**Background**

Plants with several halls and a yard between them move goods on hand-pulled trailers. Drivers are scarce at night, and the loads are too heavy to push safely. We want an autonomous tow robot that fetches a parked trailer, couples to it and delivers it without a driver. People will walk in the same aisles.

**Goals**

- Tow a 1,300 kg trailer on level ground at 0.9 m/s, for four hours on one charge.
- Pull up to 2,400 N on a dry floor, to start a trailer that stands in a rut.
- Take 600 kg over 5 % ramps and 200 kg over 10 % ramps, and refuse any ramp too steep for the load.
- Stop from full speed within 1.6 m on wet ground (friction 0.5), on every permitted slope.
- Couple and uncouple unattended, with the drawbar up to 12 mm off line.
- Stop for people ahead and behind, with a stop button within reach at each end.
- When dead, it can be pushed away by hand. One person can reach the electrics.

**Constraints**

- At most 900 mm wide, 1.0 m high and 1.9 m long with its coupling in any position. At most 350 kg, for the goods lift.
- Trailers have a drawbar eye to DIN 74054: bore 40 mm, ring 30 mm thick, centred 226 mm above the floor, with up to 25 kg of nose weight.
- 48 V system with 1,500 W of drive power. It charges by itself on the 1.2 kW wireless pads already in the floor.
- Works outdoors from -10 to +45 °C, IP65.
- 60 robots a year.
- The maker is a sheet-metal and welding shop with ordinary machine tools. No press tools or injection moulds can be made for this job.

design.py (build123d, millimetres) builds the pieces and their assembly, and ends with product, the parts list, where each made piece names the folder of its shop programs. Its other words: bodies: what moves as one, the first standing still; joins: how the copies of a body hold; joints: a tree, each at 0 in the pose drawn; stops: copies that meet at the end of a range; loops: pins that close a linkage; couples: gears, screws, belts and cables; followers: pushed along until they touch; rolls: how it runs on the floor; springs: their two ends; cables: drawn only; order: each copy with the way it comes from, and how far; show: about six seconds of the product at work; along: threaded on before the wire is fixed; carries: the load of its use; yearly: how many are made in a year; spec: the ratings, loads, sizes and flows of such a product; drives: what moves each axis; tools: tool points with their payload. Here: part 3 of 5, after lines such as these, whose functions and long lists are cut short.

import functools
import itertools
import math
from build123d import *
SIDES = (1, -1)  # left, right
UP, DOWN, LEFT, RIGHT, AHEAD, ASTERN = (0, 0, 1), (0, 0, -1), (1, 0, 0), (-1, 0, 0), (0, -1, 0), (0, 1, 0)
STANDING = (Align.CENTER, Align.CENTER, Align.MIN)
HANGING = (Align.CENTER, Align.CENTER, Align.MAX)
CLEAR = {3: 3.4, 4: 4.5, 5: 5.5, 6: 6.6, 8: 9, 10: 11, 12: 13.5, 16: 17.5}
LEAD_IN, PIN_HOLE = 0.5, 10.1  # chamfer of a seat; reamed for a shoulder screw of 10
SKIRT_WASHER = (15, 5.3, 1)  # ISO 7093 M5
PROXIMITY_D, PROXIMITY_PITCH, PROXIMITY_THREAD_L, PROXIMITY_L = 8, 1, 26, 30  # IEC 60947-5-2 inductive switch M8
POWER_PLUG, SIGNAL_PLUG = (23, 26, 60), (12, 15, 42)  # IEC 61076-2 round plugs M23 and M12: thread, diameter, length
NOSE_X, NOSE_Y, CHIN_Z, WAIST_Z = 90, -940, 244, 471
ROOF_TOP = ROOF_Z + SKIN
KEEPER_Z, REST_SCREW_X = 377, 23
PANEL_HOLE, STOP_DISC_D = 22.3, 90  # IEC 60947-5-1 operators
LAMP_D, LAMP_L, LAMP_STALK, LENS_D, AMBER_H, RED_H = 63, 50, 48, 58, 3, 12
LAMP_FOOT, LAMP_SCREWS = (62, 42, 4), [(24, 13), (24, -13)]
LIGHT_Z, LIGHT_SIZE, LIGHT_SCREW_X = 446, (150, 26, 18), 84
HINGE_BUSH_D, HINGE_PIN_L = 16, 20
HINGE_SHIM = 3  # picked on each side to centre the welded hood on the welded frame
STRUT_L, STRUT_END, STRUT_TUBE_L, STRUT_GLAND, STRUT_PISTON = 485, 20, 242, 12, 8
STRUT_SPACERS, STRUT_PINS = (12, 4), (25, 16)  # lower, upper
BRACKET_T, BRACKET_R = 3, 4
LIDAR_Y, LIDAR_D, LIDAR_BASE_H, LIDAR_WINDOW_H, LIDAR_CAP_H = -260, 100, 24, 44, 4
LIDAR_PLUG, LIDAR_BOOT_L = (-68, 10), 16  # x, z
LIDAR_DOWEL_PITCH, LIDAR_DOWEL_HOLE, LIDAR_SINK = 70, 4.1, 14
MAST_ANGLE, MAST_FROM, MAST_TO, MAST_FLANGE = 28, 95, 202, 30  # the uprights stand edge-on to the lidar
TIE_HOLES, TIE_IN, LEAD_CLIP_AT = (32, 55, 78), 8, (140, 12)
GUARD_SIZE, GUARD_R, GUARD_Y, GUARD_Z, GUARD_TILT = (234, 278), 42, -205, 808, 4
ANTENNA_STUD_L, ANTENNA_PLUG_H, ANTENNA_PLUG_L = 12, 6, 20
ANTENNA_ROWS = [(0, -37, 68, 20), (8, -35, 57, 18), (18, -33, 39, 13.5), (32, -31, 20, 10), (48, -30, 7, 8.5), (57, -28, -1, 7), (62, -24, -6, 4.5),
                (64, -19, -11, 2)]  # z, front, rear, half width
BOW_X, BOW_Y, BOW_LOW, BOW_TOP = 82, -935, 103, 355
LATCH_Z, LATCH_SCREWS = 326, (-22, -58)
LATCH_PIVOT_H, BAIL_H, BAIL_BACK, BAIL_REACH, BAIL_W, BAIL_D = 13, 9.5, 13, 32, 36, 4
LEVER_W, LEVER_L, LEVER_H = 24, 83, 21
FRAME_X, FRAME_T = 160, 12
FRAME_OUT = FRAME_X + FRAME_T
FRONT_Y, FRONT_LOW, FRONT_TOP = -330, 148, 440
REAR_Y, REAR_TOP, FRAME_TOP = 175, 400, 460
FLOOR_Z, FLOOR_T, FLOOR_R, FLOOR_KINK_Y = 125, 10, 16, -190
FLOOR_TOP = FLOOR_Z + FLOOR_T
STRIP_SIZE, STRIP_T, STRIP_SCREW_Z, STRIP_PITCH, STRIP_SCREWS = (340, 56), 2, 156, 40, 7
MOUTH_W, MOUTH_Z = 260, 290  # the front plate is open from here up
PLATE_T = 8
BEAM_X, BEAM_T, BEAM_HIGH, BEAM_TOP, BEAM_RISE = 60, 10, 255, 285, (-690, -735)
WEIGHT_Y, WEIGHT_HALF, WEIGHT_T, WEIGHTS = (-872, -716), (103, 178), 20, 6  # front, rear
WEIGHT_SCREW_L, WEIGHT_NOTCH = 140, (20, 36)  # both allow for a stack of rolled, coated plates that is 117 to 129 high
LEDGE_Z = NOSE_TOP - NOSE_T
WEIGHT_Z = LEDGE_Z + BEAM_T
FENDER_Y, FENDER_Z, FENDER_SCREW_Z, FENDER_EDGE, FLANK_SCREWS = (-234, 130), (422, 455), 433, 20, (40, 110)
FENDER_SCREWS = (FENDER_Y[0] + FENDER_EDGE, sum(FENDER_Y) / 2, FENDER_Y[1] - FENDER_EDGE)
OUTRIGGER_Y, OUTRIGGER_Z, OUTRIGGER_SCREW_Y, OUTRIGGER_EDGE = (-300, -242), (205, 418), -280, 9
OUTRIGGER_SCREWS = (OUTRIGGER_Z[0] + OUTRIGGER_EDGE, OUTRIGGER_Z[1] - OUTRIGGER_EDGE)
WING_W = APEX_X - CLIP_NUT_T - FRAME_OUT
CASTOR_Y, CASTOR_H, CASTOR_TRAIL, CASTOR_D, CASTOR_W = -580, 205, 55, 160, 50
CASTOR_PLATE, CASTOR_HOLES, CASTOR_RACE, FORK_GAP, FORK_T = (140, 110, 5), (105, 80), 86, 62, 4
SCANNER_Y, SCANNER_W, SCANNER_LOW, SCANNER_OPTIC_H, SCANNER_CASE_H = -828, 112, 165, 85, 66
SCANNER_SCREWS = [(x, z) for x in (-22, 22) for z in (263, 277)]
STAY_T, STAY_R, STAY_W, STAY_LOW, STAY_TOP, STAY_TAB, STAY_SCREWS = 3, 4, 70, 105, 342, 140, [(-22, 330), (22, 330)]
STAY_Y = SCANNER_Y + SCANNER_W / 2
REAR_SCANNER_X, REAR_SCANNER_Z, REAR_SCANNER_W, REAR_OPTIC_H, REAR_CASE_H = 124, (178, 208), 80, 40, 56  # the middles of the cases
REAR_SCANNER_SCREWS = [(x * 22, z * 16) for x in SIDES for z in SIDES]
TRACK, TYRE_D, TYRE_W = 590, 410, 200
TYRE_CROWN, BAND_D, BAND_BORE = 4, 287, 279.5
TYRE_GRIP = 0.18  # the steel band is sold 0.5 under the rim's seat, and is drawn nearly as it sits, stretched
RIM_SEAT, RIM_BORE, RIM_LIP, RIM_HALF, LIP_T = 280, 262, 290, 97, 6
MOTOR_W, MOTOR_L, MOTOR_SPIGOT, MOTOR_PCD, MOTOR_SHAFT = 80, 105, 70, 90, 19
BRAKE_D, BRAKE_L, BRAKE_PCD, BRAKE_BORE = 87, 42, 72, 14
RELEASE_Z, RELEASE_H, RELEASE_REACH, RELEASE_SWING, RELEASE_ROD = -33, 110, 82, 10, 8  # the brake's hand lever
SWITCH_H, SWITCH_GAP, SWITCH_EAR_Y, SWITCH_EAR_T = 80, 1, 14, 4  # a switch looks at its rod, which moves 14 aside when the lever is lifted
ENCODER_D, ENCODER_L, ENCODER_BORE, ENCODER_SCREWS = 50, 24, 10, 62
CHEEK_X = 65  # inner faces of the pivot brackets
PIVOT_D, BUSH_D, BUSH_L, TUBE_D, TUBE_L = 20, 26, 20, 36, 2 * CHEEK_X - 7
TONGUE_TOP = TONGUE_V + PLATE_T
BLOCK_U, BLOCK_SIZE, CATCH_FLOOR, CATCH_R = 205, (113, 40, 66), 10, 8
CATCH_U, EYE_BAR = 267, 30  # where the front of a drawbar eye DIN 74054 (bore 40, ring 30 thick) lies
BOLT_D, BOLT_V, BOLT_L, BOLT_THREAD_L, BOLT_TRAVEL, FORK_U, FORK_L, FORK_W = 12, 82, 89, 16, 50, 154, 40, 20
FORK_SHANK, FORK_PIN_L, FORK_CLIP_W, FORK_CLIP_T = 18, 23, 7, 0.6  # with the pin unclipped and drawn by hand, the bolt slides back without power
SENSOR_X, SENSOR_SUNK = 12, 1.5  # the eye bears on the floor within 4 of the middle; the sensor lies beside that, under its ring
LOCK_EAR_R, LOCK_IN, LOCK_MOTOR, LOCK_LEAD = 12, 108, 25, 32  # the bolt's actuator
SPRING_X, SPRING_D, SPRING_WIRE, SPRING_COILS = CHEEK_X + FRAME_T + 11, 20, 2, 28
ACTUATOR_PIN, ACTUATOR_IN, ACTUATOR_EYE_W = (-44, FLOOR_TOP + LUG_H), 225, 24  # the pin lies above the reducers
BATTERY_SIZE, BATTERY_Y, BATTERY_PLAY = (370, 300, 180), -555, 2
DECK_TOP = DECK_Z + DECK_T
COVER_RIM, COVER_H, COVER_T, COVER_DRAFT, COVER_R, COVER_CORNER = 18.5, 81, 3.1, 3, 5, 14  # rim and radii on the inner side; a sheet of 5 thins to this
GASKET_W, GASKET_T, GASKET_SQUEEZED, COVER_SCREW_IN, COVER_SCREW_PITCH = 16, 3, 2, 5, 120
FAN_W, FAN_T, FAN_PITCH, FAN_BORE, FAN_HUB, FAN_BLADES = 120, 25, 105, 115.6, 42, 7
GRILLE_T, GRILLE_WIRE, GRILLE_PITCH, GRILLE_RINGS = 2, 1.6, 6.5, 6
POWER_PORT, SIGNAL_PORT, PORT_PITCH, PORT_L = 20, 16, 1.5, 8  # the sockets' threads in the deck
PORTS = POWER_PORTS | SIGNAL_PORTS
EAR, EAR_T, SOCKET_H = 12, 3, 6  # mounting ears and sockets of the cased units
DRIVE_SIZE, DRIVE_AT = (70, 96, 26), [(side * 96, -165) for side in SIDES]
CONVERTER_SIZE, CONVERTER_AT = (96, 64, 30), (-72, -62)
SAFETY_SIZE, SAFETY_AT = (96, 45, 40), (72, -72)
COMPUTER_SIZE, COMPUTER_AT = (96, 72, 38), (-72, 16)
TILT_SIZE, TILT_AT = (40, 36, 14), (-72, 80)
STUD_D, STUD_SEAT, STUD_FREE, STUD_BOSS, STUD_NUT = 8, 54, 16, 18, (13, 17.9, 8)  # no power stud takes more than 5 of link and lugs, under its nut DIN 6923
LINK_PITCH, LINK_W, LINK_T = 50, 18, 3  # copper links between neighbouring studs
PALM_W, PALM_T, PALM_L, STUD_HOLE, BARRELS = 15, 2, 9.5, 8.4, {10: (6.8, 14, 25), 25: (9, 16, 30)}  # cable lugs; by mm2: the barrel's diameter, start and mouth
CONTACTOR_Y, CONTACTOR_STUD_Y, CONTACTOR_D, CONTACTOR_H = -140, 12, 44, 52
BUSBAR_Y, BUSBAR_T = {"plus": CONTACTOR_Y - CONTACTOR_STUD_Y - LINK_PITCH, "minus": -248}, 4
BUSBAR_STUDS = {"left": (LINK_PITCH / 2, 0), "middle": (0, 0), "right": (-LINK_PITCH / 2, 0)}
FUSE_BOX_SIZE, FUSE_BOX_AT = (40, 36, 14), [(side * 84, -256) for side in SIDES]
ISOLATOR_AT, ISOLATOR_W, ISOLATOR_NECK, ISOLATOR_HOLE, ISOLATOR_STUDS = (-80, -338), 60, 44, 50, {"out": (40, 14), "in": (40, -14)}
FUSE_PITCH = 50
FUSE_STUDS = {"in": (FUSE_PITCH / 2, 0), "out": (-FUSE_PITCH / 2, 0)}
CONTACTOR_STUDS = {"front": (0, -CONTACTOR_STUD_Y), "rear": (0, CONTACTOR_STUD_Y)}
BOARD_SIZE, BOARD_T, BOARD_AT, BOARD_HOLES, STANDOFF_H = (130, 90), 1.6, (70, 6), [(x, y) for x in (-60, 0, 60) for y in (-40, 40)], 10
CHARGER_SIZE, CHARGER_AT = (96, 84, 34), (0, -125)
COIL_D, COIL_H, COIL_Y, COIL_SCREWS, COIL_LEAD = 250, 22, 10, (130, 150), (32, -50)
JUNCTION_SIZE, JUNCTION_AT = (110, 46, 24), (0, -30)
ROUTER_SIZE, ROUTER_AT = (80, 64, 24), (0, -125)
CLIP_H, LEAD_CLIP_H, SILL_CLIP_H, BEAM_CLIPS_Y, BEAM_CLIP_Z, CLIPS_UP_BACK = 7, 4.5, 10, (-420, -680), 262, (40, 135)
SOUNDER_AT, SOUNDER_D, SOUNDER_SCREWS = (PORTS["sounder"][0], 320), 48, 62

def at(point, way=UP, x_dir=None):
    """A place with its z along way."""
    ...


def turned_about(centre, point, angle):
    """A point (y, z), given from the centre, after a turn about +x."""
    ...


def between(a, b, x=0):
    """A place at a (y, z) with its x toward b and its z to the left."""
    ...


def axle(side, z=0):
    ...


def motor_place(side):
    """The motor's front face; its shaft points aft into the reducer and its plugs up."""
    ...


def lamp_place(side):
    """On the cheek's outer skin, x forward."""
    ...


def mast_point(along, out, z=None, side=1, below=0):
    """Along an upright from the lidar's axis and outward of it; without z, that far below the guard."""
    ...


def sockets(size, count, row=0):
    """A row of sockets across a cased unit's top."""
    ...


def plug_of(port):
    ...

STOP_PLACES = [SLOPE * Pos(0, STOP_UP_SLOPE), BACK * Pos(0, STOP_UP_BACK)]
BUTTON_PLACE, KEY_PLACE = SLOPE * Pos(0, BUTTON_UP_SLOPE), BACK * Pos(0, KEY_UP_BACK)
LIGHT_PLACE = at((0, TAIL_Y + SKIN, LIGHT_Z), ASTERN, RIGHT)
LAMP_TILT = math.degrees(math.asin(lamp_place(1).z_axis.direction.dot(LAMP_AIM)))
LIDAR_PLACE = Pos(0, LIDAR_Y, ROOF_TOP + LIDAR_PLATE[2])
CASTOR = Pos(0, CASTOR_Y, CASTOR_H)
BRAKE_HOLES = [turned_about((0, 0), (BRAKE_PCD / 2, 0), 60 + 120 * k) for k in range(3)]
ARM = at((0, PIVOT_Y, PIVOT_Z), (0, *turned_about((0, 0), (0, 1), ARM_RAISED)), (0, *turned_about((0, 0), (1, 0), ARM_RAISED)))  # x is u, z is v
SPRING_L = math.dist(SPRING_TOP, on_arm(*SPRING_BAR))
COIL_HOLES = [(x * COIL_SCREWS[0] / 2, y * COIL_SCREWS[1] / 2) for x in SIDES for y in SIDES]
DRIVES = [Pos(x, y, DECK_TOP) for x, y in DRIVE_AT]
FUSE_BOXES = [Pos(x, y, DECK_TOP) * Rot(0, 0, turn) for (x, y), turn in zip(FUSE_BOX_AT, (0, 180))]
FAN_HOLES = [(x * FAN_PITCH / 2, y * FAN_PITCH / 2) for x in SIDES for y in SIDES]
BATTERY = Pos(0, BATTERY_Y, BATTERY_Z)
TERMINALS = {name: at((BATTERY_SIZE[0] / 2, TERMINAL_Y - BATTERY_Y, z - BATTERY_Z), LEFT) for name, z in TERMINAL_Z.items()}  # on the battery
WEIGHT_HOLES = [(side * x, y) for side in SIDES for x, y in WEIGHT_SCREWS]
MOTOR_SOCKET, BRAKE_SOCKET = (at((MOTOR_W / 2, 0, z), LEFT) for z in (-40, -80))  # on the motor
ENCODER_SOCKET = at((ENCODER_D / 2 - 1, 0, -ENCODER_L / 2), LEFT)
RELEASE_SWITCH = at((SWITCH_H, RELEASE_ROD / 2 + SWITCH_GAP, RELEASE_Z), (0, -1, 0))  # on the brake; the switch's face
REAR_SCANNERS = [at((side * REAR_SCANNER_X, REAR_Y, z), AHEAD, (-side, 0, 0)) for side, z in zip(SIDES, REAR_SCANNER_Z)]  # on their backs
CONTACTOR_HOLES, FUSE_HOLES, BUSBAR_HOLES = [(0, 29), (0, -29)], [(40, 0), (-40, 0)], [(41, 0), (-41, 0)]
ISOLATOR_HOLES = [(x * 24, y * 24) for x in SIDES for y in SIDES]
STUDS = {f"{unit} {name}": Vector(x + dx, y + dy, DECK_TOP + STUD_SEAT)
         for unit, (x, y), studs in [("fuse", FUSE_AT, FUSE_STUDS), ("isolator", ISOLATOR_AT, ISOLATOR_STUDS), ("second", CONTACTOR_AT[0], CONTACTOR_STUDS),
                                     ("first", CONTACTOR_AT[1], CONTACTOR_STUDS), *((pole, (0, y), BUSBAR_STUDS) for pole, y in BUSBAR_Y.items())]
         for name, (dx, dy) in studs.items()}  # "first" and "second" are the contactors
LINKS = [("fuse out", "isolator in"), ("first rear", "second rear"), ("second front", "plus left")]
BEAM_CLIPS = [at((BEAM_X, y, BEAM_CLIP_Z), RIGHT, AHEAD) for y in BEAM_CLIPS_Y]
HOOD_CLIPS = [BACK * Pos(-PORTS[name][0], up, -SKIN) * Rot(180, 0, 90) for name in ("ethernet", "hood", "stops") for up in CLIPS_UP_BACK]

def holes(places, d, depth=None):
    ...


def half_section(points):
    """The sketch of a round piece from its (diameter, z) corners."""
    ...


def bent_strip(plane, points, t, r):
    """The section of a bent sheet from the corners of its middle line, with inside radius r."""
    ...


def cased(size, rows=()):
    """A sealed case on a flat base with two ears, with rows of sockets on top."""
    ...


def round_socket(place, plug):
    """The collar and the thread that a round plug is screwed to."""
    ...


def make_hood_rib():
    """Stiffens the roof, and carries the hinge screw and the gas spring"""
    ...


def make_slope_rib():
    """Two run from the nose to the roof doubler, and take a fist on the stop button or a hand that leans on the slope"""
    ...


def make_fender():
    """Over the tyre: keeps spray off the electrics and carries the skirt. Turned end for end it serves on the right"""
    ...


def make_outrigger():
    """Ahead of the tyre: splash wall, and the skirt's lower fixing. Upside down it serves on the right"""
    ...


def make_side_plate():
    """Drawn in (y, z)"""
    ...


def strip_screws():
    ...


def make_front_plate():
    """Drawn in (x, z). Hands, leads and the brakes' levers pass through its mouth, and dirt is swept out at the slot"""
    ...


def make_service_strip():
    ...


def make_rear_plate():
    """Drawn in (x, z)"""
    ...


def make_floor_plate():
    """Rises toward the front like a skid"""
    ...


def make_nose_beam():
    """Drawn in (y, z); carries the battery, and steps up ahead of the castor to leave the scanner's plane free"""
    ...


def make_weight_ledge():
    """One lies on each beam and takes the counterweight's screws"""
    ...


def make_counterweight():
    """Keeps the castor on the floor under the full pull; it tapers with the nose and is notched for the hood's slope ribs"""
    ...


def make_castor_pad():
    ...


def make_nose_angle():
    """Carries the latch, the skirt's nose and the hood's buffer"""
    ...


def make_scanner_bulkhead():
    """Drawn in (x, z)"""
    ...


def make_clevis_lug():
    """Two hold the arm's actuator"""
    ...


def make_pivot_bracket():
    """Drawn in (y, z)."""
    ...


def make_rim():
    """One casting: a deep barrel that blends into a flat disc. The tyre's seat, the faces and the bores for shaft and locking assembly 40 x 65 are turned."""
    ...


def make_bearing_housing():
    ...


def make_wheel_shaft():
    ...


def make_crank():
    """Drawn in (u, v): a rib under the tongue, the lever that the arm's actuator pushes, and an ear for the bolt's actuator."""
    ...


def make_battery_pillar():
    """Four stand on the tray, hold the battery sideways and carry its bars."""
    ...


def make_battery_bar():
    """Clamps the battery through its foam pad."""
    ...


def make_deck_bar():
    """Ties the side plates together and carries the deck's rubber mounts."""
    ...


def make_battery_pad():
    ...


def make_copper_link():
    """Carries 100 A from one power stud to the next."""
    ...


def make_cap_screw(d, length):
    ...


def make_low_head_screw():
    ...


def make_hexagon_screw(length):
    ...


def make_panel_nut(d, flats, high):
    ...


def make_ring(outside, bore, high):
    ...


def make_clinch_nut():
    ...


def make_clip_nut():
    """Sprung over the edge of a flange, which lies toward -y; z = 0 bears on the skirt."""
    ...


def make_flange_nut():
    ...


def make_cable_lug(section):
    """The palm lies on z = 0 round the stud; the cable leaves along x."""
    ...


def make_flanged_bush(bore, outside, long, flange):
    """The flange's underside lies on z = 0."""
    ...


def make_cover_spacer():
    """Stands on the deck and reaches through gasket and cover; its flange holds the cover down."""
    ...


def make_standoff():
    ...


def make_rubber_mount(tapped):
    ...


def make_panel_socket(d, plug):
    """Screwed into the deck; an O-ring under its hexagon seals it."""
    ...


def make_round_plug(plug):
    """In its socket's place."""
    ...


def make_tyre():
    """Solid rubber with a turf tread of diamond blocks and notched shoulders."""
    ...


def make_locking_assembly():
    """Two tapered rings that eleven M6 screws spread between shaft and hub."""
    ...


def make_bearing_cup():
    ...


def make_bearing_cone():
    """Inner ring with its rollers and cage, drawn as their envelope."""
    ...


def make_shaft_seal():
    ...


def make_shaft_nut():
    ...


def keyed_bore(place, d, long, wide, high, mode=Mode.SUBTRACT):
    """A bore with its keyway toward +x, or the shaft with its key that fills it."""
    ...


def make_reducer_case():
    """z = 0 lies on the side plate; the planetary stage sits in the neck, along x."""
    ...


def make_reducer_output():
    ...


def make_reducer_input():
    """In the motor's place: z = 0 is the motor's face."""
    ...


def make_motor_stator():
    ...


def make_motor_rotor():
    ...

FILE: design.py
def make_brake_body():
    """Flange, armature and coil; z = 0 lies on the motor's back and the brake hangs below."""
    with BuildPart() as body:
        revolve(half_section([(25, 0), (BRAKE_D, 0), (BRAKE_D, -6), (BRAKE_D - 6, -6), (BRAKE_D - 6, -12), (BRAKE_D, -12), (BRAKE_D, 1 - BRAKE_L),
                              (BRAKE_D - 2, -BRAKE_L), (25, -BRAKE_L), (25, -12), (64, -12), (64, -6), (25, -6)]), Axis.Z)
        with BuildSketch(Plane.XZ.offset(-SWITCH_EAR_Y)):  # the ear for the release switch, which reaches round the lever's yoke
            root, knee, eye = BRAKE_D / 2 - 4.5, BRAKE_D / 2 + 12.5, PROXIMITY_D
            Polygon((root, -1), (root, -18), (knee, -18), (SWITCH_H - eye, RELEASE_Z - eye), (SWITCH_H + eye, RELEASE_Z - eye), (SWITCH_H + eye, RELEASE_Z + eye),
                    (knee, -1), align=None)
        extrude(amount=-SWITCH_EAR_T)
        holes([RELEASE_SWITCH], PROXIMITY_D)
        holes(BRAKE_HOLES, 4.3)
        holes([(0, side * ENCODER_SCREWS / 2, -BRAKE_L) for side in SIDES], 3, 8)
        holes([at((0, side * BRAKE_D / 2, RELEASE_Z), (0, side, 0)) for side in SIDES], 6.1, 6.1)
    return body.part


def make_brake_lever():
    """A yoke on two pins, with its rod bent forward through the frame's mouth. Lifted, it holds the brake open."""
    inner = BRAKE_D / 2 + 2.5
    with BuildPart() as lever:
        with BuildSketch(Plane.XY.offset(RELEASE_Z)):
            Circle(inner + 3)
            Circle(inner, mode=Mode.SUBTRACT)
            with Locations((-6, 0)):
                Rectangle(BRAKE_D, 2 * BRAKE_D, align=(Align.MIN, Align.CENTER), mode=Mode.INTERSECT)
        extrude(amount=5, both=True)
        with Locations(*[at((0, side * (inner + 1), RELEASE_Z), (0, side, 0)) for side in SIDES]):
            Cylinder(3, 9.5, align=HANGING)
        with BuildLine():
            path = FilletPolyline((inner + 1, 0, RELEASE_Z), (RELEASE_H, 0, RELEASE_Z), (RELEASE_H, 0, RELEASE_Z - RELEASE_REACH), radius=12)
        with BuildSketch(Plane(path @ 0, z_dir=LEFT)):
            Circle(RELEASE_ROD / 2)
        sweep(path=path)
        with Locations(path @ 1):
            Sphere(10)
    return lever.part


def make_brake_disc():
    with BuildPart() as disc:
        revolve(half_section([(0, -6), (62, -6), (62, -12), (24, -12), (24, -24), (0, -24)]), Axis.Z)
        keyed_bore((0, 0, -24), BRAKE_BORE, 18, 5, 2.3)
    return disc.part


def make_encoder_case():
    with BuildPart() as case:
        Cylinder(ENCODER_D / 2, ENCODER_L, align=HANGING)
        with BuildSketch():
            SlotCenterToCenter(ENCODER_SCREWS, 10, rotation=90)
        extrude(amount=-2)
        round_socket(ENCODER_SOCKET, SIGNAL_PLUG)
        holes([(0, 0, 0)], 18.2, ENCODER_L - 3)
        holes([(0, side * ENCODER_SCREWS / 2) for side in SIDES], CLEAR[3])
    return case.part


def make_castor_plate():
    with BuildPart() as plate:
        with BuildSketch():
            RectangleRounded(*CASTOR_PLATE[:2], 10)
        extrude(amount=-CASTOR_PLATE[2])
        with GridLocations(*CASTOR_HOLES, 2, 2):
            Hole(CLEAR[10] / 2)
        revolve(half_section([(0, -5), (CASTOR_RACE, -5), (CASTOR_RACE, -8), (70, -8), (70, -17.9), (16, -17.9), (16, -22.1), (26, -22.1), (22, -26),
                              (0, -26)]), Axis.Z)  # upper race and king pin
    return plate.part


def make_castor_seal():
    with BuildPart() as seal:
        revolve(half_section([(70, -8), (CASTOR_RACE - 2, -8), (CASTOR_RACE, -16), (70, -16)]), Axis.Z)
    return seal.part


def make_castor_fork():
    top, axle_z = -18, CASTOR_D / 2 - CASTOR_H
    half = (FORK_GAP + FORK_T) / 2
    with BuildPart() as fork:
        extrude(bent_strip(Plane.XZ, [(-half, -CASTOR_H), (-half, top - FORK_T / 2), (half, top - FORK_T / 2), (half, -CASTOR_H)], FORK_T, 8), amount=CASTOR_D,
                both=True)
        with BuildSketch(Plane.YZ) as legs:  # they run on below the axle as a foot guard
            Polygon((-40, top), (-36, top - 22), (CASTOR_TRAIL - 26, axle_z), (CASTOR_TRAIL - 20, axle_z - 48), (CASTOR_TRAIL + 28, axle_z - 48),
                    (CASTOR_TRAIL + 26, axle_z), (46, top), align=None)
            fillet(legs.vertices().group_by(Axis.Y)[0], 10)
            with Locations((CASTOR_TRAIL + 8, axle_z - 28)):
                Circle(6, mode=Mode.SUBTRACT)
        extrude(amount=CASTOR_D, both=True, mode=Mode.INTERSECT)
        revolve(half_section([(0, top), (70.4, top), (70.4, top + 1.8), (CASTOR_RACE, top + 1.8), (CASTOR_RACE, top - FORK_T), (0, top - FORK_T)]), Axis.Z)  # lower race
        holes([(0, 0, top)], 16.2, 10)
        with Locations(at((0, -CASTOR_RACE / 2 + 1, top - 1), AHEAD)):  # grease nipple
            Cylinder(2.7, 5, align=STANDING)
            with Locations((0, 0, 7)):
                Sphere(3.2)
        with Locations(at((0, CASTOR_TRAIL, axle_z), LEFT)):
            Cylinder(6, FORK_GAP + 2 * FORK_T)
        for side in SIDES:  # the axle's head and nut
            with BuildSketch(Plane((side * (FORK_GAP / 2 + FORK_T), CASTOR_TRAIL, axle_z), z_dir=(side, 0, 0))):
                RegularPolygon(9, 6, major_radius=False)
            extrude(amount=7)
    return fork.part


def make_castor_wheel():
    half = CASTOR_W / 2
    with BuildPart() as wheel:
        side = [(12.2, FORK_GAP / 2 - 0.2), (30, FORK_GAP / 2 - 0.2), (34, 12), (104, 12), (110, half), (CASTOR_D - 12, half), (CASTOR_D - 3, half - 4),
                (CASTOR_D, half - 11), (CASTOR_D, 8), (CASTOR_D - 3, 7), (CASTOR_D, 6)]
        revolve(half_section(side + [(d, -z) for d, z in side[::-1]]), Axis.Z)
    return wheel.part


# ======== Bought: coupling

def make_actuator_housing():
    """x runs from the rear pin toward the rod; the motor lies above the tube."""
    with BuildPart() as housing:
        with BuildSketch():
            SlotCenterPoint((14, 0), (28, 0), 24)
        extrude(amount=ACTUATOR_EYE_W / 2, both=True)
        with BuildSketch(Plane.YZ.offset(36)):  # gearbox
            SlotCenterPoint((21, 0), (42, 0), 50)
        extrude(amount=30)
        with BuildSketch(Plane.YZ.offset(60)):
            with Locations((42, 0)):
                Circle(22)
        extrude(amount=70)
        with BuildSketch(Plane.YZ.offset(60)):
            Circle(18)
        extrude(amount=ACTUATOR_IN - 85)
        holes([(0, 0, 0)], PIN_HOLE)
        holes([at((ACTUATOR_IN, 0, 0), LEFT)], ACTUATOR_EYE_W + 0.2, ACTUATOR_IN - 45)
    return housing.part


def make_actuator_rod():
    with BuildPart() as rod:
        with Locations(at((12, 0, 0), LEFT)):
            Cylinder(ACTUATOR_EYE_W / 2, ACTUATOR_IN - 35, align=HANGING)
        holes([(0, 0, 0)], PIN_HOLE)
    return rod.part


def make_lock_housing():
    """x runs from the rear pin toward the rod; the motor lies beside the tube."""
    with BuildPart() as housing:
        with BuildSketch():
            SlotCenterPoint((9, 0), (18, 0), 20)
        extrude(amount=ACTUATOR_EYE_W / 2, both=True)
        with BuildSketch(Plane.YZ.offset(16)):  # gearbox
            SlotCenterPoint((0, LOCK_MOTOR / 2), (0, LOCK_MOTOR), 24)
        extrude(amount=18)
        for z, end in ((0, LOCK_IN - 20), (LOCK_MOTOR, 76)):
            with Locations(at((34, 0, z), LEFT)):
                Cylinder(10, end - 34, align=STANDING)
        holes([(0, 0, 0)], PIN_HOLE)
        holes([at((LOCK_IN, 0, 0), LEFT)], BOLT_D + 0.2, LOCK_IN - 18)
    return housing.part


def make_lock_rod():
    with BuildPart() as rod:
        with BuildSketch():
            SlotCenterPoint((-4, 0), (0, 0), 17)
        extrude(amount=4.8, both=True)
        with Locations(at((-14, 0, 0), LEFT)):
            Cylinder(BOLT_D / 2, LOCK_IN - 34, align=HANGING)
            Cylinder(4.5, 6, align=STANDING)
        holes([(0, 0, 0)], PIN_HOLE)
    return rod.part


def make_fork_head():
    with BuildPart() as fork:  # DIN 71752 G 10 x 20; x runs from the pin toward the thread
        with Locations((9, 0, 0)):
            Box(42, FORK_W, FORK_W)
        with Locations(at((FORK_L, 0, 0), LEFT)):
            Cylinder(FORK_SHANK / 2, 12, align=HANGING)
        Box(40, 22, 10, mode=Mode.SUBTRACT)
        Hole(PIN_HOLE / 2)
        holes([at((FORK_L, 0, 0), LEFT)], 10, 21)
    return fork.part


def make_fork_pin():
    """The pin of the fork head's folding spring bolt; its head is riveted over the clip. z = 0 lies on the fork's side."""
    d, neck = 9.96, 7
    with BuildPart() as pin:
        revolve(half_section([(0, -FORK_PIN_L), (d - 2, -FORK_PIN_L), (d, 1.5 - FORK_PIN_L), (d, 0), (neck, 0), (neck, FORK_CLIP_T), (d, FORK_CLIP_T),
                              (d - 2, FORK_CLIP_T + 1.5), (0, FORK_CLIP_T + 1.5)]), Axis.Z)
    return pin.part


def make_fork_clip():
    """A leaf along the fork's side, which ends in a hook that snaps round the shank."""
    bore, end = (FORK_W + FORK_SHANK) / 2, FORK_L - 0.5
    with BuildPart() as clip:
        with BuildSketch(Plane.YZ.offset(end)):
            with Locations((0, -bore / 2)):
                Circle(bore / 2 + FORK_CLIP_T)
                Circle(bore / 2, mode=Mode.SUBTRACT)
            Polygon((0, 1), (-bore, 1), (-bore, -2 * bore), (0, -bore / 2), align=None, mode=Mode.SUBTRACT)
        extrude(amount=-FORK_CLIP_W)
        with BuildSketch():
            Polygon((0, -FORK_CLIP_W), (end, -FORK_CLIP_W), (end, 0), (FORK_W, 0), (0, FORK_CLIP_W), align=None)
            Circle(FORK_CLIP_W)
            Circle(3.5, mode=Mode.SUBTRACT)
        extrude(amount=FORK_CLIP_T)
    return clip.part


def make_tension_spring():
    """x runs from one anchor's middle to the other's; each loop bears on its anchor."""
    loop, leg, coils = (SPRING_D - SPRING_WIRE) / 2, 20, SPRING_COILS
    off, long = loop - SPRING_WIRE / 2 - 4, SPRING_L - 2 * leg
    with BuildPart() as spring:
        with BuildLine():
            turn = Helix(long / coils, long / coils, loop, center=(leg, 0, 0), direction=LEFT)
        with BuildSketch(Plane(turn @ 0, z_dir=turn % 0)):
            Circle(SPRING_WIRE / 2)
        one = sweep(path=turn, is_frenet=True, mode=Mode.PRIVATE)
        add([one.moved(Pos(k * long / coils, 0, 0)) for k in range(coils)])
        for x, end in ((off, turn @ 0), (SPRING_L - off, turn @ 0 + Vector(long, 0, 0))):
            with Locations((x, 0, 0)):
                Torus(loop, SPRING_WIRE / 2)
            root = Vector(x + math.copysign(loop, end.X - x), 0, 0)
            with Locations(at((root + end) / 2, end - root)):
                Cylinder(0.6 * SPRING_WIRE, (end - root).length + 1.3 * SPRING_WIRE)
    return spring.part


def make_proximity_switch():
    with BuildPart() as switch:  # its face lies at z = 0
        revolve(half_section([(0, 0), (PROXIMITY_D, 0), (PROXIMITY_D, -PROXIMITY_THREAD_L), (PROXIMITY_D - 1.5, -PROXIMITY_THREAD_L),
                              (PROXIMITY_D - 1.5, -PROXIMITY_L), (0, -PROXIMITY_L)]), Axis.Z)
    return switch.part


# ======== Bought: hood fittings

def strut_eye(x, way):
    with Locations((x + way * 10, 0, 0)):
        Box(20, 12, 10)
    with Locations((x, 0, 0)):
        Cylinder(9, 10)
        Hole(PIN_HOLE / 2)


def make_gas_spring_tube():
    mouth = STRUT_END + STRUT_TUBE_L
    with BuildPart() as tube:
        with Locations(at((STRUT_END, 0, 0), LEFT)):
            Cylinder(9, STRUT_TUBE_L, align=STANDING)
        with Locations(at((mouth - STRUT_GLAND, 0, 0), LEFT)):
            Cylinder(7.5, STRUT_TUBE_L - STRUT_GLAND - 6, align=HANGING, mode=Mode.SUBTRACT)
        holes([at((mouth, 0, 0), LEFT)], 8.2, STRUT_GLAND)
        strut_eye(0, 1)
    return tube.part


def make_gas_spring_rod():
    """Full out, its piston lies on the tube's gland."""
    piston = STRUT_L - STRUT_END - STRUT_TUBE_L + STRUT_GLAND
    with BuildPart() as rod:
        with Locations(at((STRUT_END, 0, 0), LEFT)):
            Cylinder(4, piston - STRUT_END, align=STANDING)
        with Locations(at((piston, 0, 0), LEFT)):
            Cylinder(7.4, STRUT_PISTON, align=STANDING)
        strut_eye(0, 1)
    return rod.part


def make_latch_base():
    """x points up from the lever's pivot, and z out of the panel."""
    wide = LEVER_W - 4.4
    with BuildPart() as base:
        with Locations((-29, 0, 0)):
            Box(70, wide, 2, align=STANDING)
        with BuildSketch(Plane.XZ):
            SlotCenterPoint((0, LATCH_PIVOT_H / 2 + 2.5), (0, LATCH_PIVOT_H), 10)
        extrude(amount=wide / 2, both=True)
        with Locations((0, 0, 2)):
            Box(12, wide - 4, 20, align=STANDING, mode=Mode.SUBTRACT)
        with Locations(at((0, 0, LATCH_PIVOT_H), (0, 1, 0))):
            Cylinder(2.5, LEVER_W + 1)
        holes([(x, 0) for x in LATCH_SCREWS], CLEAR[4])
    return base.part


def make_latch_lever():
    with BuildPart() as lever:
        with BuildSketch(Plane.XZ) as flank:
            Polygon((7, LEVER_H), (8 - LEVER_L, LEVER_H), (8 - LEVER_L, LEVER_H - 7), (-BAIL_BACK - 5, 5), (7, 5), align=None)
            fillet(flank.vertices().group_by(Axis.X)[-1], 7)
        extrude(amount=LEVER_W / 2, both=True)
        Box(2 * LEVER_L, LEVER_W - 4, 2 * LEVER_H - 4, mode=Mode.SUBTRACT)
        with Locations((6, 0, LEVER_H)):
            Box(20, LEVER_W - 4, 6, mode=Mode.SUBTRACT)
        with BuildSketch(Plane.XZ):  # finger tab
            Polygon((9 - LEVER_L, LEVER_H - 2), (9 - LEVER_L, LEVER_H), (-LEVER_L, LEVER_H + 4), (-LEVER_L, LEVER_H + 2), align=None)
        extrude(amount=LEVER_W / 2, both=True)
        with Locations((-40, 0, LEVER_H)):  # lock barrel and its keyway
            Cylinder(6, 14, align=HANGING)
            Cone(9, 7.5, 3, align=STANDING)
            Box(7, 1.5, 8, mode=Mode.SUBTRACT)
        holes([at((0, 0, LATCH_PIVOT_H), (0, 1, 0))], 5.1)
        holes([at((-BAIL_BACK, 0, BAIL_H), (0, 1, 0))], BAIL_D + 0.1)
    return lever.part


def make_latch_bail():
    half = (BAIL_W - BAIL_D) / 2
    with BuildPart() as bail:
        with BuildLine():
            path = FilletPolyline(*[(x, y, BAIL_H)
                                    for x, y in ((-BAIL_BACK, 9), (-BAIL_BACK, half), (BAIL_REACH, half), (BAIL_REACH, -half), (-BAIL_BACK, -half),
                                                 (-BAIL_BACK, -9))], radius=3.5)
        with BuildSketch(Plane((-BAIL_BACK, 9, BAIL_H), z_dir=(0, 1, 0))):
            Circle(BAIL_D / 2)
        sweep(path=path)
    return bail.part


def make_latch_keeper():
    """In the latch's place; it lies on the hood."""
    back, top = BOW_Y - NOSE_Y, KEEPER_Z - LATCH_Z + 9
    with BuildPart() as keeper:
        with Locations(((BAIL_REACH + 4 + top) / 2, 0, back)):
            Box(top - BAIL_REACH - 4, 29, 2, align=STANDING)
        with BuildSketch(Plane.XZ):
            Polygon((BAIL_REACH + 4, back), (BAIL_REACH + 4, back + 2), (BAIL_REACH - 2, back + 2), (BAIL_REACH - 2, BAIL_H + 1.5), (BAIL_REACH, BAIL_H + 4),
                    (BAIL_REACH - 1.5, BAIL_H + 5), (BAIL_REACH - 4, BAIL_H + 2), (BAIL_REACH - 4, back), align=None)
        extrude(amount=11, both=True)
        holes([(KEEPER_Z - LATCH_Z, 0)], CLEAR[4])
    return keeper.part


def operator(collar, high):
    """The body of a 22 mm operator with its contact blocks behind the panel."""
    revolve(half_section([(0, -16), (22, -16), (22, 0), (collar, 0), (collar, high - 1), (collar - 2, high), (0, high)]), Axis.Z)
    with Locations((0, 0, -16)):
        Box(15, 15, 26, align=HANGING)


def make_stop_body():
    with BuildPart() as body:
        operator(29, 10)
        holes([(0, 0, 10)], 18.2, 8)
    return body.part


def make_stop_head():
    with BuildPart() as head:
        revolve(half_section([(0, 6), (18, 6), (18, 14), (38, 14), (40, 15), (40, 20), (36, 23), (0, 24)]), Axis.Z)
    return head.part


def make_push_button():
    with BuildPart() as body:
        operator(27, 6)
        holes([(0, 0, 6)], 20.2, 5)
    return body.part


def make_button_cap():
    with BuildPart() as cap:
        revolve(half_section([(0, 3), (20, 3), (20, 7), (16, 8.5), (0, 9)]), Axis.Z)
    return cap.part


def make_key_switch():
    with BuildPart() as switch:
        operator(29, 12)
        with BuildSketch(Plane.YZ):  # its key
            with Locations((0, 24)):
                RectangleRounded(20, 26, 6)
                Circle(3, mode=Mode.SUBTRACT)
        extrude(amount=1.2, both=True)
    return switch.part


LAMP_AXIS = Pos(0, 0, LAMP_STALK) * Rot(0, 90 - LAMP_TILT, 0)
LAMP_PIVOT = at((13, 0, LAMP_FOOT[2] + 4.2), LEFT)  # the screw that clamps the lamp's aim


def make_lamp_housing():
    """Stands on its foot; the lenses look ahead and astern."""
    with BuildPart() as lamp:
        with BuildSketch():
            RectangleRounded(*LAMP_FOOT[:2], 6)
        extrude(amount=LAMP_FOOT[2])
        chamfer(lamp.edges().group_by(Axis.Z)[-1], 1.5)
        Cylinder(8, LAMP_STALK - 20, align=STANDING)
        with BuildPart(mode=Mode.PRIVATE) as drum:
            Cylinder(LAMP_D / 2, LAMP_L)
            fillet(drum.edges().filter_by(GeomType.CIRCLE), 2)
            holes([(0, 0, side * LAMP_L / 2) for side in SIDES], LENS_D, 4)
        with Locations(LAMP_AXIS):
            add(drum.part)
        holes(LAMP_SCREWS, CLEAR[4], LAMP_FOOT[2])
        with Locations(LAMP_PIVOT):
            Cylinder(4.5, 8, align=HANGING)
        holes([LAMP_PIVOT], 4, 10)
    return lamp.part


def make_lamp_lens(high):
    with BuildPart() as lens:
        revolve(half_section([(0, -4), (LENS_D, -4), (LENS_D, high - 2), (LENS_D - 5, high), (0, high)]), Axis.Z)
        with Locations((0, 0, high), *[(*turned_about((0, 0), (16, 0), 60 * k), high) for k in range(6)]):  # one dome to each diode
            Cone(6.5, 3, 1.5, align=STANDING)
    return lens.part


def make_work_light():
    with BuildPart() as light:
        with BuildSketch():
            RectangleRounded(2 * LIGHT_SCREW_X + 14, LIGHT_SIZE[1], 6)
        extrude(amount=3)
        with BuildSketch():
            RectangleRounded(*LIGHT_SIZE[:2], 6)
        extrude(amount=LIGHT_SIZE[2])
        chamfer(light.edges().group_by(Axis.Z)[-1], 3)
        holes([(side * LIGHT_SCREW_X, 0) for side in SIDES], CLEAR[4])
    return light.part


def make_lidar_base():
    with BuildPart() as base:
        revolve(half_section([(0, 0), (LIDAR_D, 0), (LIDAR_D, LIDAR_BASE_H - 1), (LIDAR_D - 2, LIDAR_BASE_H), (0, LIDAR_BASE_H)]), Axis.Z)
        with PolarLocations(LIDAR_D / 2, 11, start_angle=205, angular_range=132):  # cooling flutes
            Box(8, 7, 16, align=STANDING, mode=Mode.SUBTRACT)
        with Locations(at((LIDAR_PLUG[0], 0, LIDAR_PLUG[1]), LEFT)):  # the plug and its collar
            Cylinder(4.5, 26, align=STANDING)
            Cylinder(6, 11, align=STANDING)
        with Locations(*[(side * LIDAR_DOWEL_PITCH / 2, 0) for side in SIDES]):
            Cylinder(2, 4, align=HANGING)
        holes([(0, 0, 0)], 6, 11)
    return base.part


def make_lidar_boot():
    with BuildPart() as boot:
        Cone(5, 3.2, LIDAR_BOOT_L, align=STANDING)
    return boot.part


def make_disc(d, high):
    with BuildPart() as disc:
        Cylinder(d / 2, high, align=STANDING)
    return disc.part


def make_antenna():
    with BuildPart() as antenna:
        for z, front, rear, half in ANTENNA_ROWS:
            with BuildSketch(Plane.XY.offset(z)):
                with Locations((0, (front + rear) / 2)):
                    Ellipse((rear - front) / 2, half, rotation=90)
        loft()
        Cylinder(6, ANTENNA_STUD_L, align=HANGING)
        holes([(0, 0, -ANTENNA_STUD_L)], 6, 6)
    return antenna.part


def make_antenna_plug():
    """Screwed into the antenna's stud; its lead leaves along x."""
    with BuildPart() as plug:
        Cylinder(3, 5, align=HANGING)
        with BuildSketch():
            RegularPolygon(4.5, 6, major_radius=False)
        extrude(amount=ANTENNA_PLUG_H + 4)
        with Locations(at((0, 0, ANTENNA_PLUG_H), LEFT)):
            Cylinder(3.2, ANTENNA_PLUG_L, align=STANDING)
    return plug.part


def make_edge_trim():
    with BuildPart() as trim:
        with BuildSketch(Plane.XY.offset(-2.5)):
            RectangleRounded(GUARD_SIZE[0] + 6, GUARD_SIZE[1] + 6, GUARD_R + 3)
            RectangleRounded(GUARD_SIZE[0] - 12, GUARD_SIZE[1] - 12, GUARD_R - 6, mode=Mode.SUBTRACT)
        extrude(amount=BRACKET_T + 5)
        fillet(trim.faces().sort_by(Axis.Z)[0].outer_wire().edges() + trim.faces().sort_by(Axis.Z)[-1].outer_wire().edges(), 3)
        with BuildSketch():
            RectangleRounded(*GUARD_SIZE, GUARD_R)
        extrude(amount=BRACKET_T, mode=Mode.SUBTRACT)
    return trim.part


def make_cable_tie():
    """Through a hole in the upright, and round its edge and the antenna's lead; x runs toward the edge."""
    with BuildPart() as tie:
        with BuildSketch():
            with Locations((TIE_IN / 2 + 0.4, 0)):
                Rectangle(TIE_IN + 1.2, 12)
                Rectangle(TIE_IN - 0.8, 10, mode=Mode.SUBTRACT)
        extrude(amount=1.25, both=True)
        with Locations((TIE_IN + 2, 0, 0)):
            Box(3, 4, 4)
    return tie.part


def make_grommet(hole, t, bores):
    """Its groove takes a sheet of thickness t; bores are (diameter, x, y)."""
    with BuildPart() as grommet:
        revolve(half_section([(0, -2), (hole + 5, -2), (hole + 5, 0), (hole, 0), (hole, t), (hole + 5, t), (hole + 4, t + 2), (0, t + 2)]), Axis.Z)
        for d, x, y in bores:
            holes([(x, y)], d)
    return grommet.part


def make_cable_clip(d, base, high):
    """x runs along the cable."""
    with BuildPart() as clip:
        with BuildSketch():
            RectangleRounded(base, base, 3)
        extrude(amount=2)
        Box(6, d + 4, high + d - 1, align=STANDING)
        holes([at((0, 0, high), LEFT)], d + 0.4)
        with Locations((0, 0, high)):
            Box(8, 0.7 * d, d, align=STANDING, mode=Mode.SUBTRACT)
    return clip.part


# ======== Bought: electrics

def make_scanner_case():
    """Hangs upside down; z = 0 is where case and optic meet."""
    with BuildPart() as case:
        with BuildSketch():
            RectangleRounded(SCANNER_W, SCANNER_W, 14)
        extrude(amount=SCANNER_CASE_H)
        with Locations((0, 0, SCANNER_CASE_H)):
            Cylinder(7, 10, align=STANDING)
        holes([at((x, SCANNER_W / 2, z - SCANNER_LOW - SCANNER_OPTIC_H), ASTERN) for x, z in SCANNER_SCREWS], 5, 12)
    return case.part


def make_scanner_optic():
    with BuildPart() as optic:
        with BuildSketch(Plane.XZ):
            with BuildLine():
                Polyline((SCANNER_W / 2 - 10, 0), (0, 0), (0, -SCANNER_OPTIC_H), (SCANNER_W / 2 - 3, -SCANNER_OPTIC_H))
                ThreePointArc((SCANNER_W / 2 - 3, -SCANNER_OPTIC_H), (SCANNER_W / 2 - 0.5, -55), (SCANNER_W / 2 - 10, 0))
            make_face()
        revolve(axis=Axis.Z)
    return optic.part


def make_rear_scanner_case():
    """z = 0 is its back, and the optic lies toward -y."""
    with BuildPart() as case:
        with BuildSketch(Plane.XZ):
            with Locations((0, -REAR_SCANNER_W / 2)):
                RectangleRounded(REAR_SCANNER_W, REAR_SCANNER_W, 6)
        extrude(amount=REAR_CASE_H / 2, both=True)
        round_socket(Pos(), SIGNAL_PLUG)
        holes(REAR_SCANNER_SCREWS, 5, 10)
    return case.part


def make_rear_scanner_optic():
    with BuildPart() as optic:
        with Locations(at((0, -REAR_CASE_H / 2, -REAR_SCANNER_W / 2), (0, -1, 0))):
            Cone(REAR_SCANNER_W / 2 - 10, REAR_SCANNER_W / 2 - 3, REAR_OPTIC_H, align=STANDING)
    return optic.part


def make_fan_frame():
    """The air leaves at z = 0, past the four struts that hold the motor."""
    with BuildPart() as frame:
        with BuildSketch():
            RectangleRounded(FAN_W, FAN_W, 6)
            Circle(FAN_BORE / 2, mode=Mode.SUBTRACT)
        extrude(amount=FAN_T)
        with BuildSketch():
            Circle(FAN_HUB / 2)
            Rectangle(FAN_W - 2, 4.5)
            Rectangle(4.5, FAN_W - 2)
        extrude(amount=3.4)
        holes(FAN_HOLES, CLEAR[4])
    return frame.part


def make_fan_rotor():
    with BuildPart() as rotor:
        with Locations((0, 0, 3.8)):
            Cylinder(FAN_HUB / 2, FAN_T - 4.3, align=STANDING)
        with PolarLocations(FAN_BORE / 4 + 6, FAN_BLADES), Locations(Pos(0, 0, FAN_T / 2 + 1.5) * Rot(40, 0, 0)):
            Box(FAN_BORE / 2 - 17, 26, 1.5)
    return rotor.part


def make_fan_guard():
    """Wire rings on two crossed stays, whose eyes go under the fan's screws."""
    with BuildPart() as guard:
        with BuildSketch():
            for k in range(GRILLE_RINGS):
                Circle(FAN_BORE / 2 - k * GRILLE_PITCH)
                Circle(FAN_BORE / 2 - k * GRILLE_PITCH - GRILLE_WIRE, mode=Mode.SUBTRACT)
            Circle(FAN_HUB / 2)
            for angle in (45, -45):
                Rectangle(math.hypot(FAN_PITCH, FAN_PITCH), GRILLE_T, rotation=angle)
            with Locations(*FAN_HOLES):
                Circle(CLEAR[4] / 2 + GRILLE_T)
        extrude(amount=GRILLE_T)
        holes(FAN_HOLES, CLEAR[4])
    return guard.part


def make_battery():
    wide, long, high = BATTERY_SIZE
    with BuildPart() as battery:
        with BuildSketch():
            RectangleRounded(wide, long, 10)
        extrude(amount=high)
        chamfer(battery.edges().group_by(Axis.Z)[0] + battery.edges().group_by(Axis.Z)[-1], 4)
        for name, place in TERMINALS.items():
            round_socket(place, plug_of(name))
        with Locations(*[(side * 140, 0, high) for side in SIDES]):  # grips
            Box(30, 100, 40, mode=Mode.SUBTRACT)
    return battery.part


def make_charging_coil():
    with BuildPart() as coil:
        Cylinder(COIL_D / 2, COIL_H, align=HANGING)
        chamfer(coil.edges().group_by(Axis.Z)[0], 5)
        with Locations((COIL_LEAD[0], COIL_LEAD[1] - COIL_Y)):
            Cylinder(8, FLOOR_T + 6, align=STANDING)
        with Locations(*[at((x, y, -COIL_H), DOWN) for x, y in COIL_HOLES]):
            CounterBoreHole(CLEAR[6] / 2, 5.5, 10)
    return coil.part


def stud_base(size, screws, studs, seat=STUD_SEAT, stud_h=STUD_FREE):
    """An insulating foot with a boss under each M8 stud."""
    with BuildPart() as base:
        with BuildSketch():
            RectangleRounded(*size, 4)
        extrude(amount=EAR_T)
        holes(screws, CLEAR[4])
        with Locations(*studs):
            Cylinder(STUD_BOSS / 2, seat, align=STANDING)
            Cylinder(STUD_D / 2, seat + stud_h, align=STANDING)
    return base.part


def make_contactor():
    with BuildPart() as contactor:
        add(stud_base((30, 70), CONTACTOR_HOLES, CONTACTOR_STUDS.values()))
        Cylinder(CONTACTOR_D / 2, CONTACTOR_H, align=STANDING)
    return contactor.part


def make_fuse():
    with BuildPart() as fuse:
        add(stud_base((92, 26), FUSE_HOLES, FUSE_STUDS.values()))
        with Locations((0, 0, STUD_SEAT - 6)):
            Box(FUSE_PITCH - 12, 16, 10)
    return fuse.part


def make_isolator():
    with BuildPart() as isolator:
        add(stud_base((ISOLATOR_W, ISOLATOR_W), ISOLATOR_HOLES, ISOLATOR_STUDS.values()))
        x, y = ISOLATOR_STUDS["out"]
        Box(x, 2 * y, STUD_SEAT - 12, align=(Align.MIN, Align.CENTER, Align.MIN))  # the contacts' chamber
        Cylinder(ISOLATOR_NECK / 2, COVER_H + 6, align=STANDING)
        with Locations((0, 0, COVER_H + 6)):  # its key
            Box(40, 10, 18, align=STANDING)
    return isolator.part


def make_busbar_foot():
    return stud_base((94, 22), BUSBAR_HOLES, [BUSBAR_STUDS["left"], BUSBAR_STUDS["right"]], STUD_SEAT - BUSBAR_T, 0)


def make_busbar():
    """z = 0 is its top face."""
    with BuildPart() as bar:
        with BuildSketch():
            SlotCenterToCenter(LINK_PITCH, STUD_BOSS)
        extrude(amount=-BUSBAR_T)
        with Locations(*BUSBAR_STUDS.values()):
            Cylinder(STUD_D / 2, STUD_FREE, align=STANDING)
    return bar.part


def make_sounder():
    with BuildPart() as sounder:
        with BuildSketch():
            SlotCenterToCenter(SOUNDER_SCREWS, 14)
        extrude(amount=EAR_T)
        Cylinder(SOUNDER_D / 2, 26, align=STANDING)
        holes([(0, 0, 26)], 12, 8)
        holes([(side * SOUNDER_SCREWS / 2, 0) for side in SIDES], CLEAR[4])
    return sounder.part


DRIVE_SOCKETS = sockets(DRIVE_SIZE, 4, -1) + sockets(DRIVE_SIZE, 4, 1)
FUSE_BOX_SOCKETS = sockets(FUSE_BOX_SIZE, 2, -1) + sockets(FUSE_BOX_SIZE, 2, 1)  # minus, first way; plus, second way
CONVERTER_SOCKETS = sockets(CONVERTER_SIZE, 1, -1) + sockets(CONVERTER_SIZE, 1, 1)  # 48 V; 24 V
SAFETY_SOCKETS = dict(zip(("right release", "right drive", "contactors", "scanner", "left drive", "left release",
                           "tilt", "computer", "24 V", "right scanner", "stops", "left scanner"), sockets(SAFETY_SIZE, 6, -1) + sockets(SAFETY_SIZE, 6, 1)))
TILT_SOCKETS = sockets(TILT_SIZE, 1)
COMPUTER_SOCKETS = sockets(COMPUTER_SIZE, 3, -1) + sockets(COMPUTER_SIZE, 2, 1)  # CAN in, CAN out, 24 V; router, safety controller
CHARGER_SOCKETS = sockets(CHARGER_SIZE, 3)[::2]  # battery, coil
JUNCTION_SOCKETS = sockets(JUNCTION_SIZE, 4, 1) + sockets(JUNCTION_SIZE, 6, -1)  # toward the nose; toward the tail

ROUTER_SOCKETS = sockets(ROUTER_SIZE, 3, 1) + sockets(ROUTER_SIZE, 2, -1)  # antenna, lidar, antenna; computer, 24 V


def make_servo_drive():
    return cased(DRIVE_SIZE, [DRIVE_SOCKETS])


def make_fuse_box():
    return cased(FUSE_BOX_SIZE, [FUSE_BOX_SOCKETS])


def make_converter():
    return cased(CONVERTER_SIZE, [CONVERTER_SOCKETS])


def make_safety_controller():
    return cased(SAFETY_SIZE, [SAFETY_SOCKETS.values()])


def make_tilt_sensor():
    return cased(TILT_SIZE, [TILT_SOCKETS])


def make_computer():
    return cased(COMPUTER_SIZE, [COMPUTER_SOCKETS])


def make_charger():
    return cased(CHARGER_SIZE, [CHARGER_SOCKETS])


def make_junction_box():
    return cased(JUNCTION_SIZE, [JUNCTION_SOCKETS])


def make_router():
    return cased(ROUTER_SIZE, [ROUTER_SOCKETS])


# ======== Assembly

def wheel_place(side):
    return axle(side, TRACK / 2)


def brake_place(side):
    return motor_place(side) * Pos(0, 0, -MOTOR_L)


def encoder_place(side):
    return brake_place(side) * Pos(0, 0, -BRAKE_L)


def upright_at(x):
    """For a plate drawn in (y, z), whose thickness runs from x to the left."""
    return Location(Plane.YZ.offset(x))


def across_at(y):
    """For a plate drawn in (x, z), whose thickness runs from y ahead."""
    return Location(Plane.XZ.offset(-y))


def pair(inner, t):
    """Where two plates of thickness t begin that stand inner from the middle, left and right."""
    return inner, -inner - t


def plugs(place, points):
    return [(place * Pos(x, y, z + SOCKET_H)).position for x, y, z in points]


def on_stud(stud, lugs):
    """The top of a power stud's link and of those of the lugs that lie on it."""
    return STUDS[stud] + Vector(0, 0, LINK_T * any(stud in link for link in LINKS) + PALM_T * sum(CRIMPS[name][0] == stud for name in lugs))


def lug_place(name):
    stud, _, (x, y, *_), way = CRIMPS[name]
    seat = on_stud(stud, itertools.takewhile(lambda other: other != name, CRIMPS))
    return at(seat + Vector(0, 0, PALM_T * (way == DOWN)), way, (x - seat.X, y - seat.Y, 0))


FLIP = Rot(180, 0, 0)
NAMES = {1: ("left", 1), -1: ("right", 2)}
drive = {side: dict(zip(("plus", "minus", "motor", "encoder", "inner can", "outer can", "safe stop", "24 V"),
                        sorted(plugs(place, DRIVE_SOCKETS), key=lambda p: (round(p.Y), abs(p.X))))) for side, place in zip(SIDES, DRIVES)}
fuses = {side: dict(zip(("minus", "first", "plus", "second"), plugs(place, FUSE_BOX_SOCKETS))) for side, place in zip(SIDES, FUSE_BOXES)}
# Cable lugs: the stud, the mm2, where the cable heads, and the side that the barrel lies on. Two on one stud lie back to back.
CRIMPS = {"battery plus": ("fuse in", 25, PORTS["plus"], UP), "battery minus": ("minus middle", 25, PORTS["minus"], UP),
          "right fuses plus": ("isolator out", 10, fuses[-1]["plus"], DOWN), "isolator": ("isolator out", 25, (-50, -275), UP),
          "contactor": ("first front", 25, (-50, -206), UP), "left fuses plus": ("plus middle", 10, (22, -226), UP),
          "left drive plus": ("plus left", 10, drive[1]["plus"], UP), "right drive plus": ("plus right", 10, drive[-1]["plus"], DOWN),
          **{f"{hand} {unit} minus": (f"minus {hand}", 10, ends[side]["minus"], way)
             for side, (hand, n) in NAMES.items() for unit, ends, way in (("drive", drive, DOWN), ("fuses", fuses, UP))}}
LIGHT_LUGS, HEAVY_LUGS = ([name for name, crimp in CRIMPS.items() if crimp[1] == section] for section in BARRELS)
WING_X = FRAME_OUT + WING_W / 2
WING_SCREWS = [*[(y, FENDER_SCREW_Z) for y in FENDER_SCREWS], *[(OUTRIGGER_SCREW_Y, z) for z in OUTRIGGER_SCREWS]]
LUG_X = ACTUATOR_EYE_W / 2 + 0.5
POWER_SOCKETS = {"left motor": motor_place(1) * MOTOR_SOCKET, "right motor": motor_place(-1) * MOTOR_SOCKET,
                 "plus": BATTERY * TERMINALS["plus"], "minus": BATTERY * TERMINALS["minus"]}
SIGNAL_SOCKETS = {"left brake": motor_place(1) * BRAKE_SOCKET, "right brake": motor_place(-1) * BRAKE_SOCKET,
                  "left encoder": encoder_place(1) * ENCODER_SOCKET, "right encoder": encoder_place(-1) * ENCODER_SOCKET,
                  "can": BATTERY * TERMINALS["can"], "left scanner": REAR_SCANNERS[0], "right scanner": REAR_SCANNERS[1]}
LIDAR_BOOT = LIDAR_PLACE * at((LIDAR_PLUG[0], 0, LIDAR_PLUG[1]), RIGHT)
SENSOR = ARM * Pos(CATCH_U, SENSOR_X, TONGUE_TOP + CATCH_FLOOR - SENSOR_SUNK)
SCANNER = Pos(0, SCANNER_Y, SCANNER_LOW + SCANNER_OPTIC_H)
COVER_Z = DECK_TOP + GASKET_SQUEEZED
BOARD = Pos(*BOARD_AT, DECK_TOP + STANDOFF_H)
LAMPS = [lamp_place(side) for side in SIDES]
LAMP_BOLTS = [lamp * Pos(x, y) for lamp in LAMPS for x, y in LAMP_SCREWS]
LIGHT_BOLTS = [LIGHT_PLACE * Pos(side * LIGHT_SCREW_X, 0) for side in SIDES]
OPERATORS = [*STOP_PLACES, BUTTON_PLACE, KEY_PLACE]
TIES = [at(mast_point(MAST_TO - TIE_IN, BRACKET_T / 2 + 3.5, ROOF_TOP + z, side), UP, mast_point(1, 0, 0, side) - mast_point(0, 0, 0, side)) for side in SIDES
        for z in TIE_HOLES[::2]]

if __name__ == "__main__":
    side_plate, nose_beam, lug, bracket, crank, rib = make_side_plate(), make_nose_beam(), make_clevis_lug(), make_pivot_bracket(), make_crank(), make_hood_rib()
    fender, outrigger, clinch_nut, ledge, weight = make_fender(), make_outrigger(), make_clinch_nut(), make_weight_ledge(), make_counterweight()
    pillar, bar, pad, deck_bar, mount = make_battery_pillar(), make_battery_bar(), make_battery_pad(), make_deck_bar(), make_rubber_mount(True)
    tyre, rim, clamp, shaft, housing = make_tyre(), make_rim(), make_locking_assembly(), make_wheel_shaft(), make_bearing_housing()
    cup, cone, seal, shaft_nut = make_bearing_cup(), make_bearing_cone(), make_shaft_seal(), make_shaft_nut()
    reducer, reducer_in, reducer_out, stator, rotor = make_reducer_case(), make_reducer_input(), make_reducer_output(), make_motor_stator(), make_motor_rotor()
    brake, brake_disc, brake_lever = make_brake_body(), make_brake_disc(), make_brake_lever()
    encoder, encoder_hub = make_encoder_case(), make_ring(18, ENCODER_BORE, 20)
    pivot_bush, hinge_bush, spring = make_flanged_bush(PIVOT_D, BUSH_D, BUSH_L, 32), make_flanged_bush(10, HINGE_BUSH_D, 10, 22), make_tension_spring()
    hinge_shim, hinge_nut, castor_screw = make_ring(22, 10.2, HINGE_SHIM), make_panel_nut(8, 14, 6.5), make_hexagon_screw(16)
    strut_tube, strut_rod, spacers = make_gas_spring_tube(), make_gas_spring_rod(), [make_ring(16, 10.2, long) for long in STRUT_SPACERS]
    power_socket, signal_socket = make_panel_socket(POWER_PORT, POWER_PLUG), make_panel_socket(SIGNAL_PORT, SIGNAL_PLUG)
    power_plug, signal_plug = make_round_plug(POWER_PLUG), make_round_plug(SIGNAL_PLUG)
    clip, lead_clip = make_cable_clip(5, 19, CLIP_H), make_cable_clip(3, 12, LEAD_CLIP_H)
    standoff, servo_drive, contactor, fuse_box, slope_rib = make_standoff(), make_servo_drive(), make_contactor(), make_fuse_box(), make_slope_rib()
    band, cover_spacer = make_ring(BAND_D, RIM_SEAT - TYRE_GRIP, 2 * RIM_HALF), make_cover_spacer()
    lamp, antenna, antenna_plug, tie = make_lamp_housing(), make_antenna(), make_antenna_plug(), make_cable_tie()
    amber_lens, red_lens, rear_case, rear_optic = make_lamp_lens(AMBER_H), make_lamp_lens(RED_H), make_rear_scanner_case(), make_rear_scanner_optic()
    proximity, proximity_nut = make_proximity_switch(), make_panel_nut(PROXIMITY_D, 13, 4)
    clip_nut, skirt_washer, flank_screw = make_clip_nut(), make_ring(*SKIRT_WASHER), make_low_head_screw()
    busbar_foot, busbar, link, stud_nut = make_busbar_foot(), make_busbar(), make_copper_link(), make_flange_nut()
    light_lug, heavy_lug = (make_cable_lug(section) for section in BARRELS)
    stop_body, stop_head, stop_disc = make_stop_body(), make_stop_head(), make_ring(STOP_DISC_D, PANEL_HOLE, 1)
    operator_nut, thin_nut = make_panel_nut(22, 26, 4), make_panel_nut(12, 17, 4)
    assembly = Compound(children=[
        Pos() * make_floor_plate(),  # Floor plate-1
        *[upright_at(x) * side_plate for x in pair(FRAME_X, FRAME_T)],  # Side plate
        across_at(FRONT_Y + FRAME_T) * make_front_plate(),  # Front plate-1
        across_at(REAR_Y) * make_rear_plate(),  # Rear plate-1
        *[upright_at(x) * nose_beam for x in pair(BEAM_X, BEAM_T)],  # Nose beam
        *[place * ledge for place in (Pos(0, 0, LEDGE_Z), Pos(0, 0, WEIGHT_Z) * Rot(0, 180, 0))],  # Weight ledge
        *[Pos(0, 0, WEIGHT_Z + k * WEIGHT_T) * weight for k in range(WEIGHTS)],  # Counterweight
        *[Pos(x, y, WEIGHT_Z + WEIGHTS * WEIGHT_T) * make_cap_screw(10, WEIGHT_SCREW_L) for x, y in WEIGHT_HOLES],  # Weight screw
        *[place * clip for place in BEAM_CLIPS + HOOD_CLIPS],  # Cable clip
        at((0, FRONT_Y + FRAME_T / 2, MOUTH_Z), UP, ASTERN) * make_cable_clip(10, 16, SILL_CLIP_H),  # Sill clip-1
        CASTOR * make_castor_pad(),  # Castor pad-1
        Pos() * make_nose_angle(),  # Nose angle-1
        across_at(STAY_Y + STAY_T + PLATE_T) * make_scanner_bulkhead(),  # Scanner bulkhead-1
        *[between((ACTUATOR_PIN[0], FLOOR_TOP), ACTUATOR_PIN, x) * lug for x in pair(LUG_X, PLATE_T)],  # Clevis lug
        *[upright_at(x) * bracket for x in pair(CHEEK_X, FRAME_T)],  # Pivot bracket
        across_at(FRONT_Y) * make_service_strip(),  # Service strip-1
        *[at((x, FRONT_Y - STRIP_T, STRIP_SCREW_Z), AHEAD) * make_cap_screw(5, 10) for x in strip_screws()],  # Strip screw
        *[place * fender for place in (Pos(WING_X, 0, 0), Pos(-WING_X, sum(FENDER_Y), 0) * Rot(0, 0, 180))],  # Fender
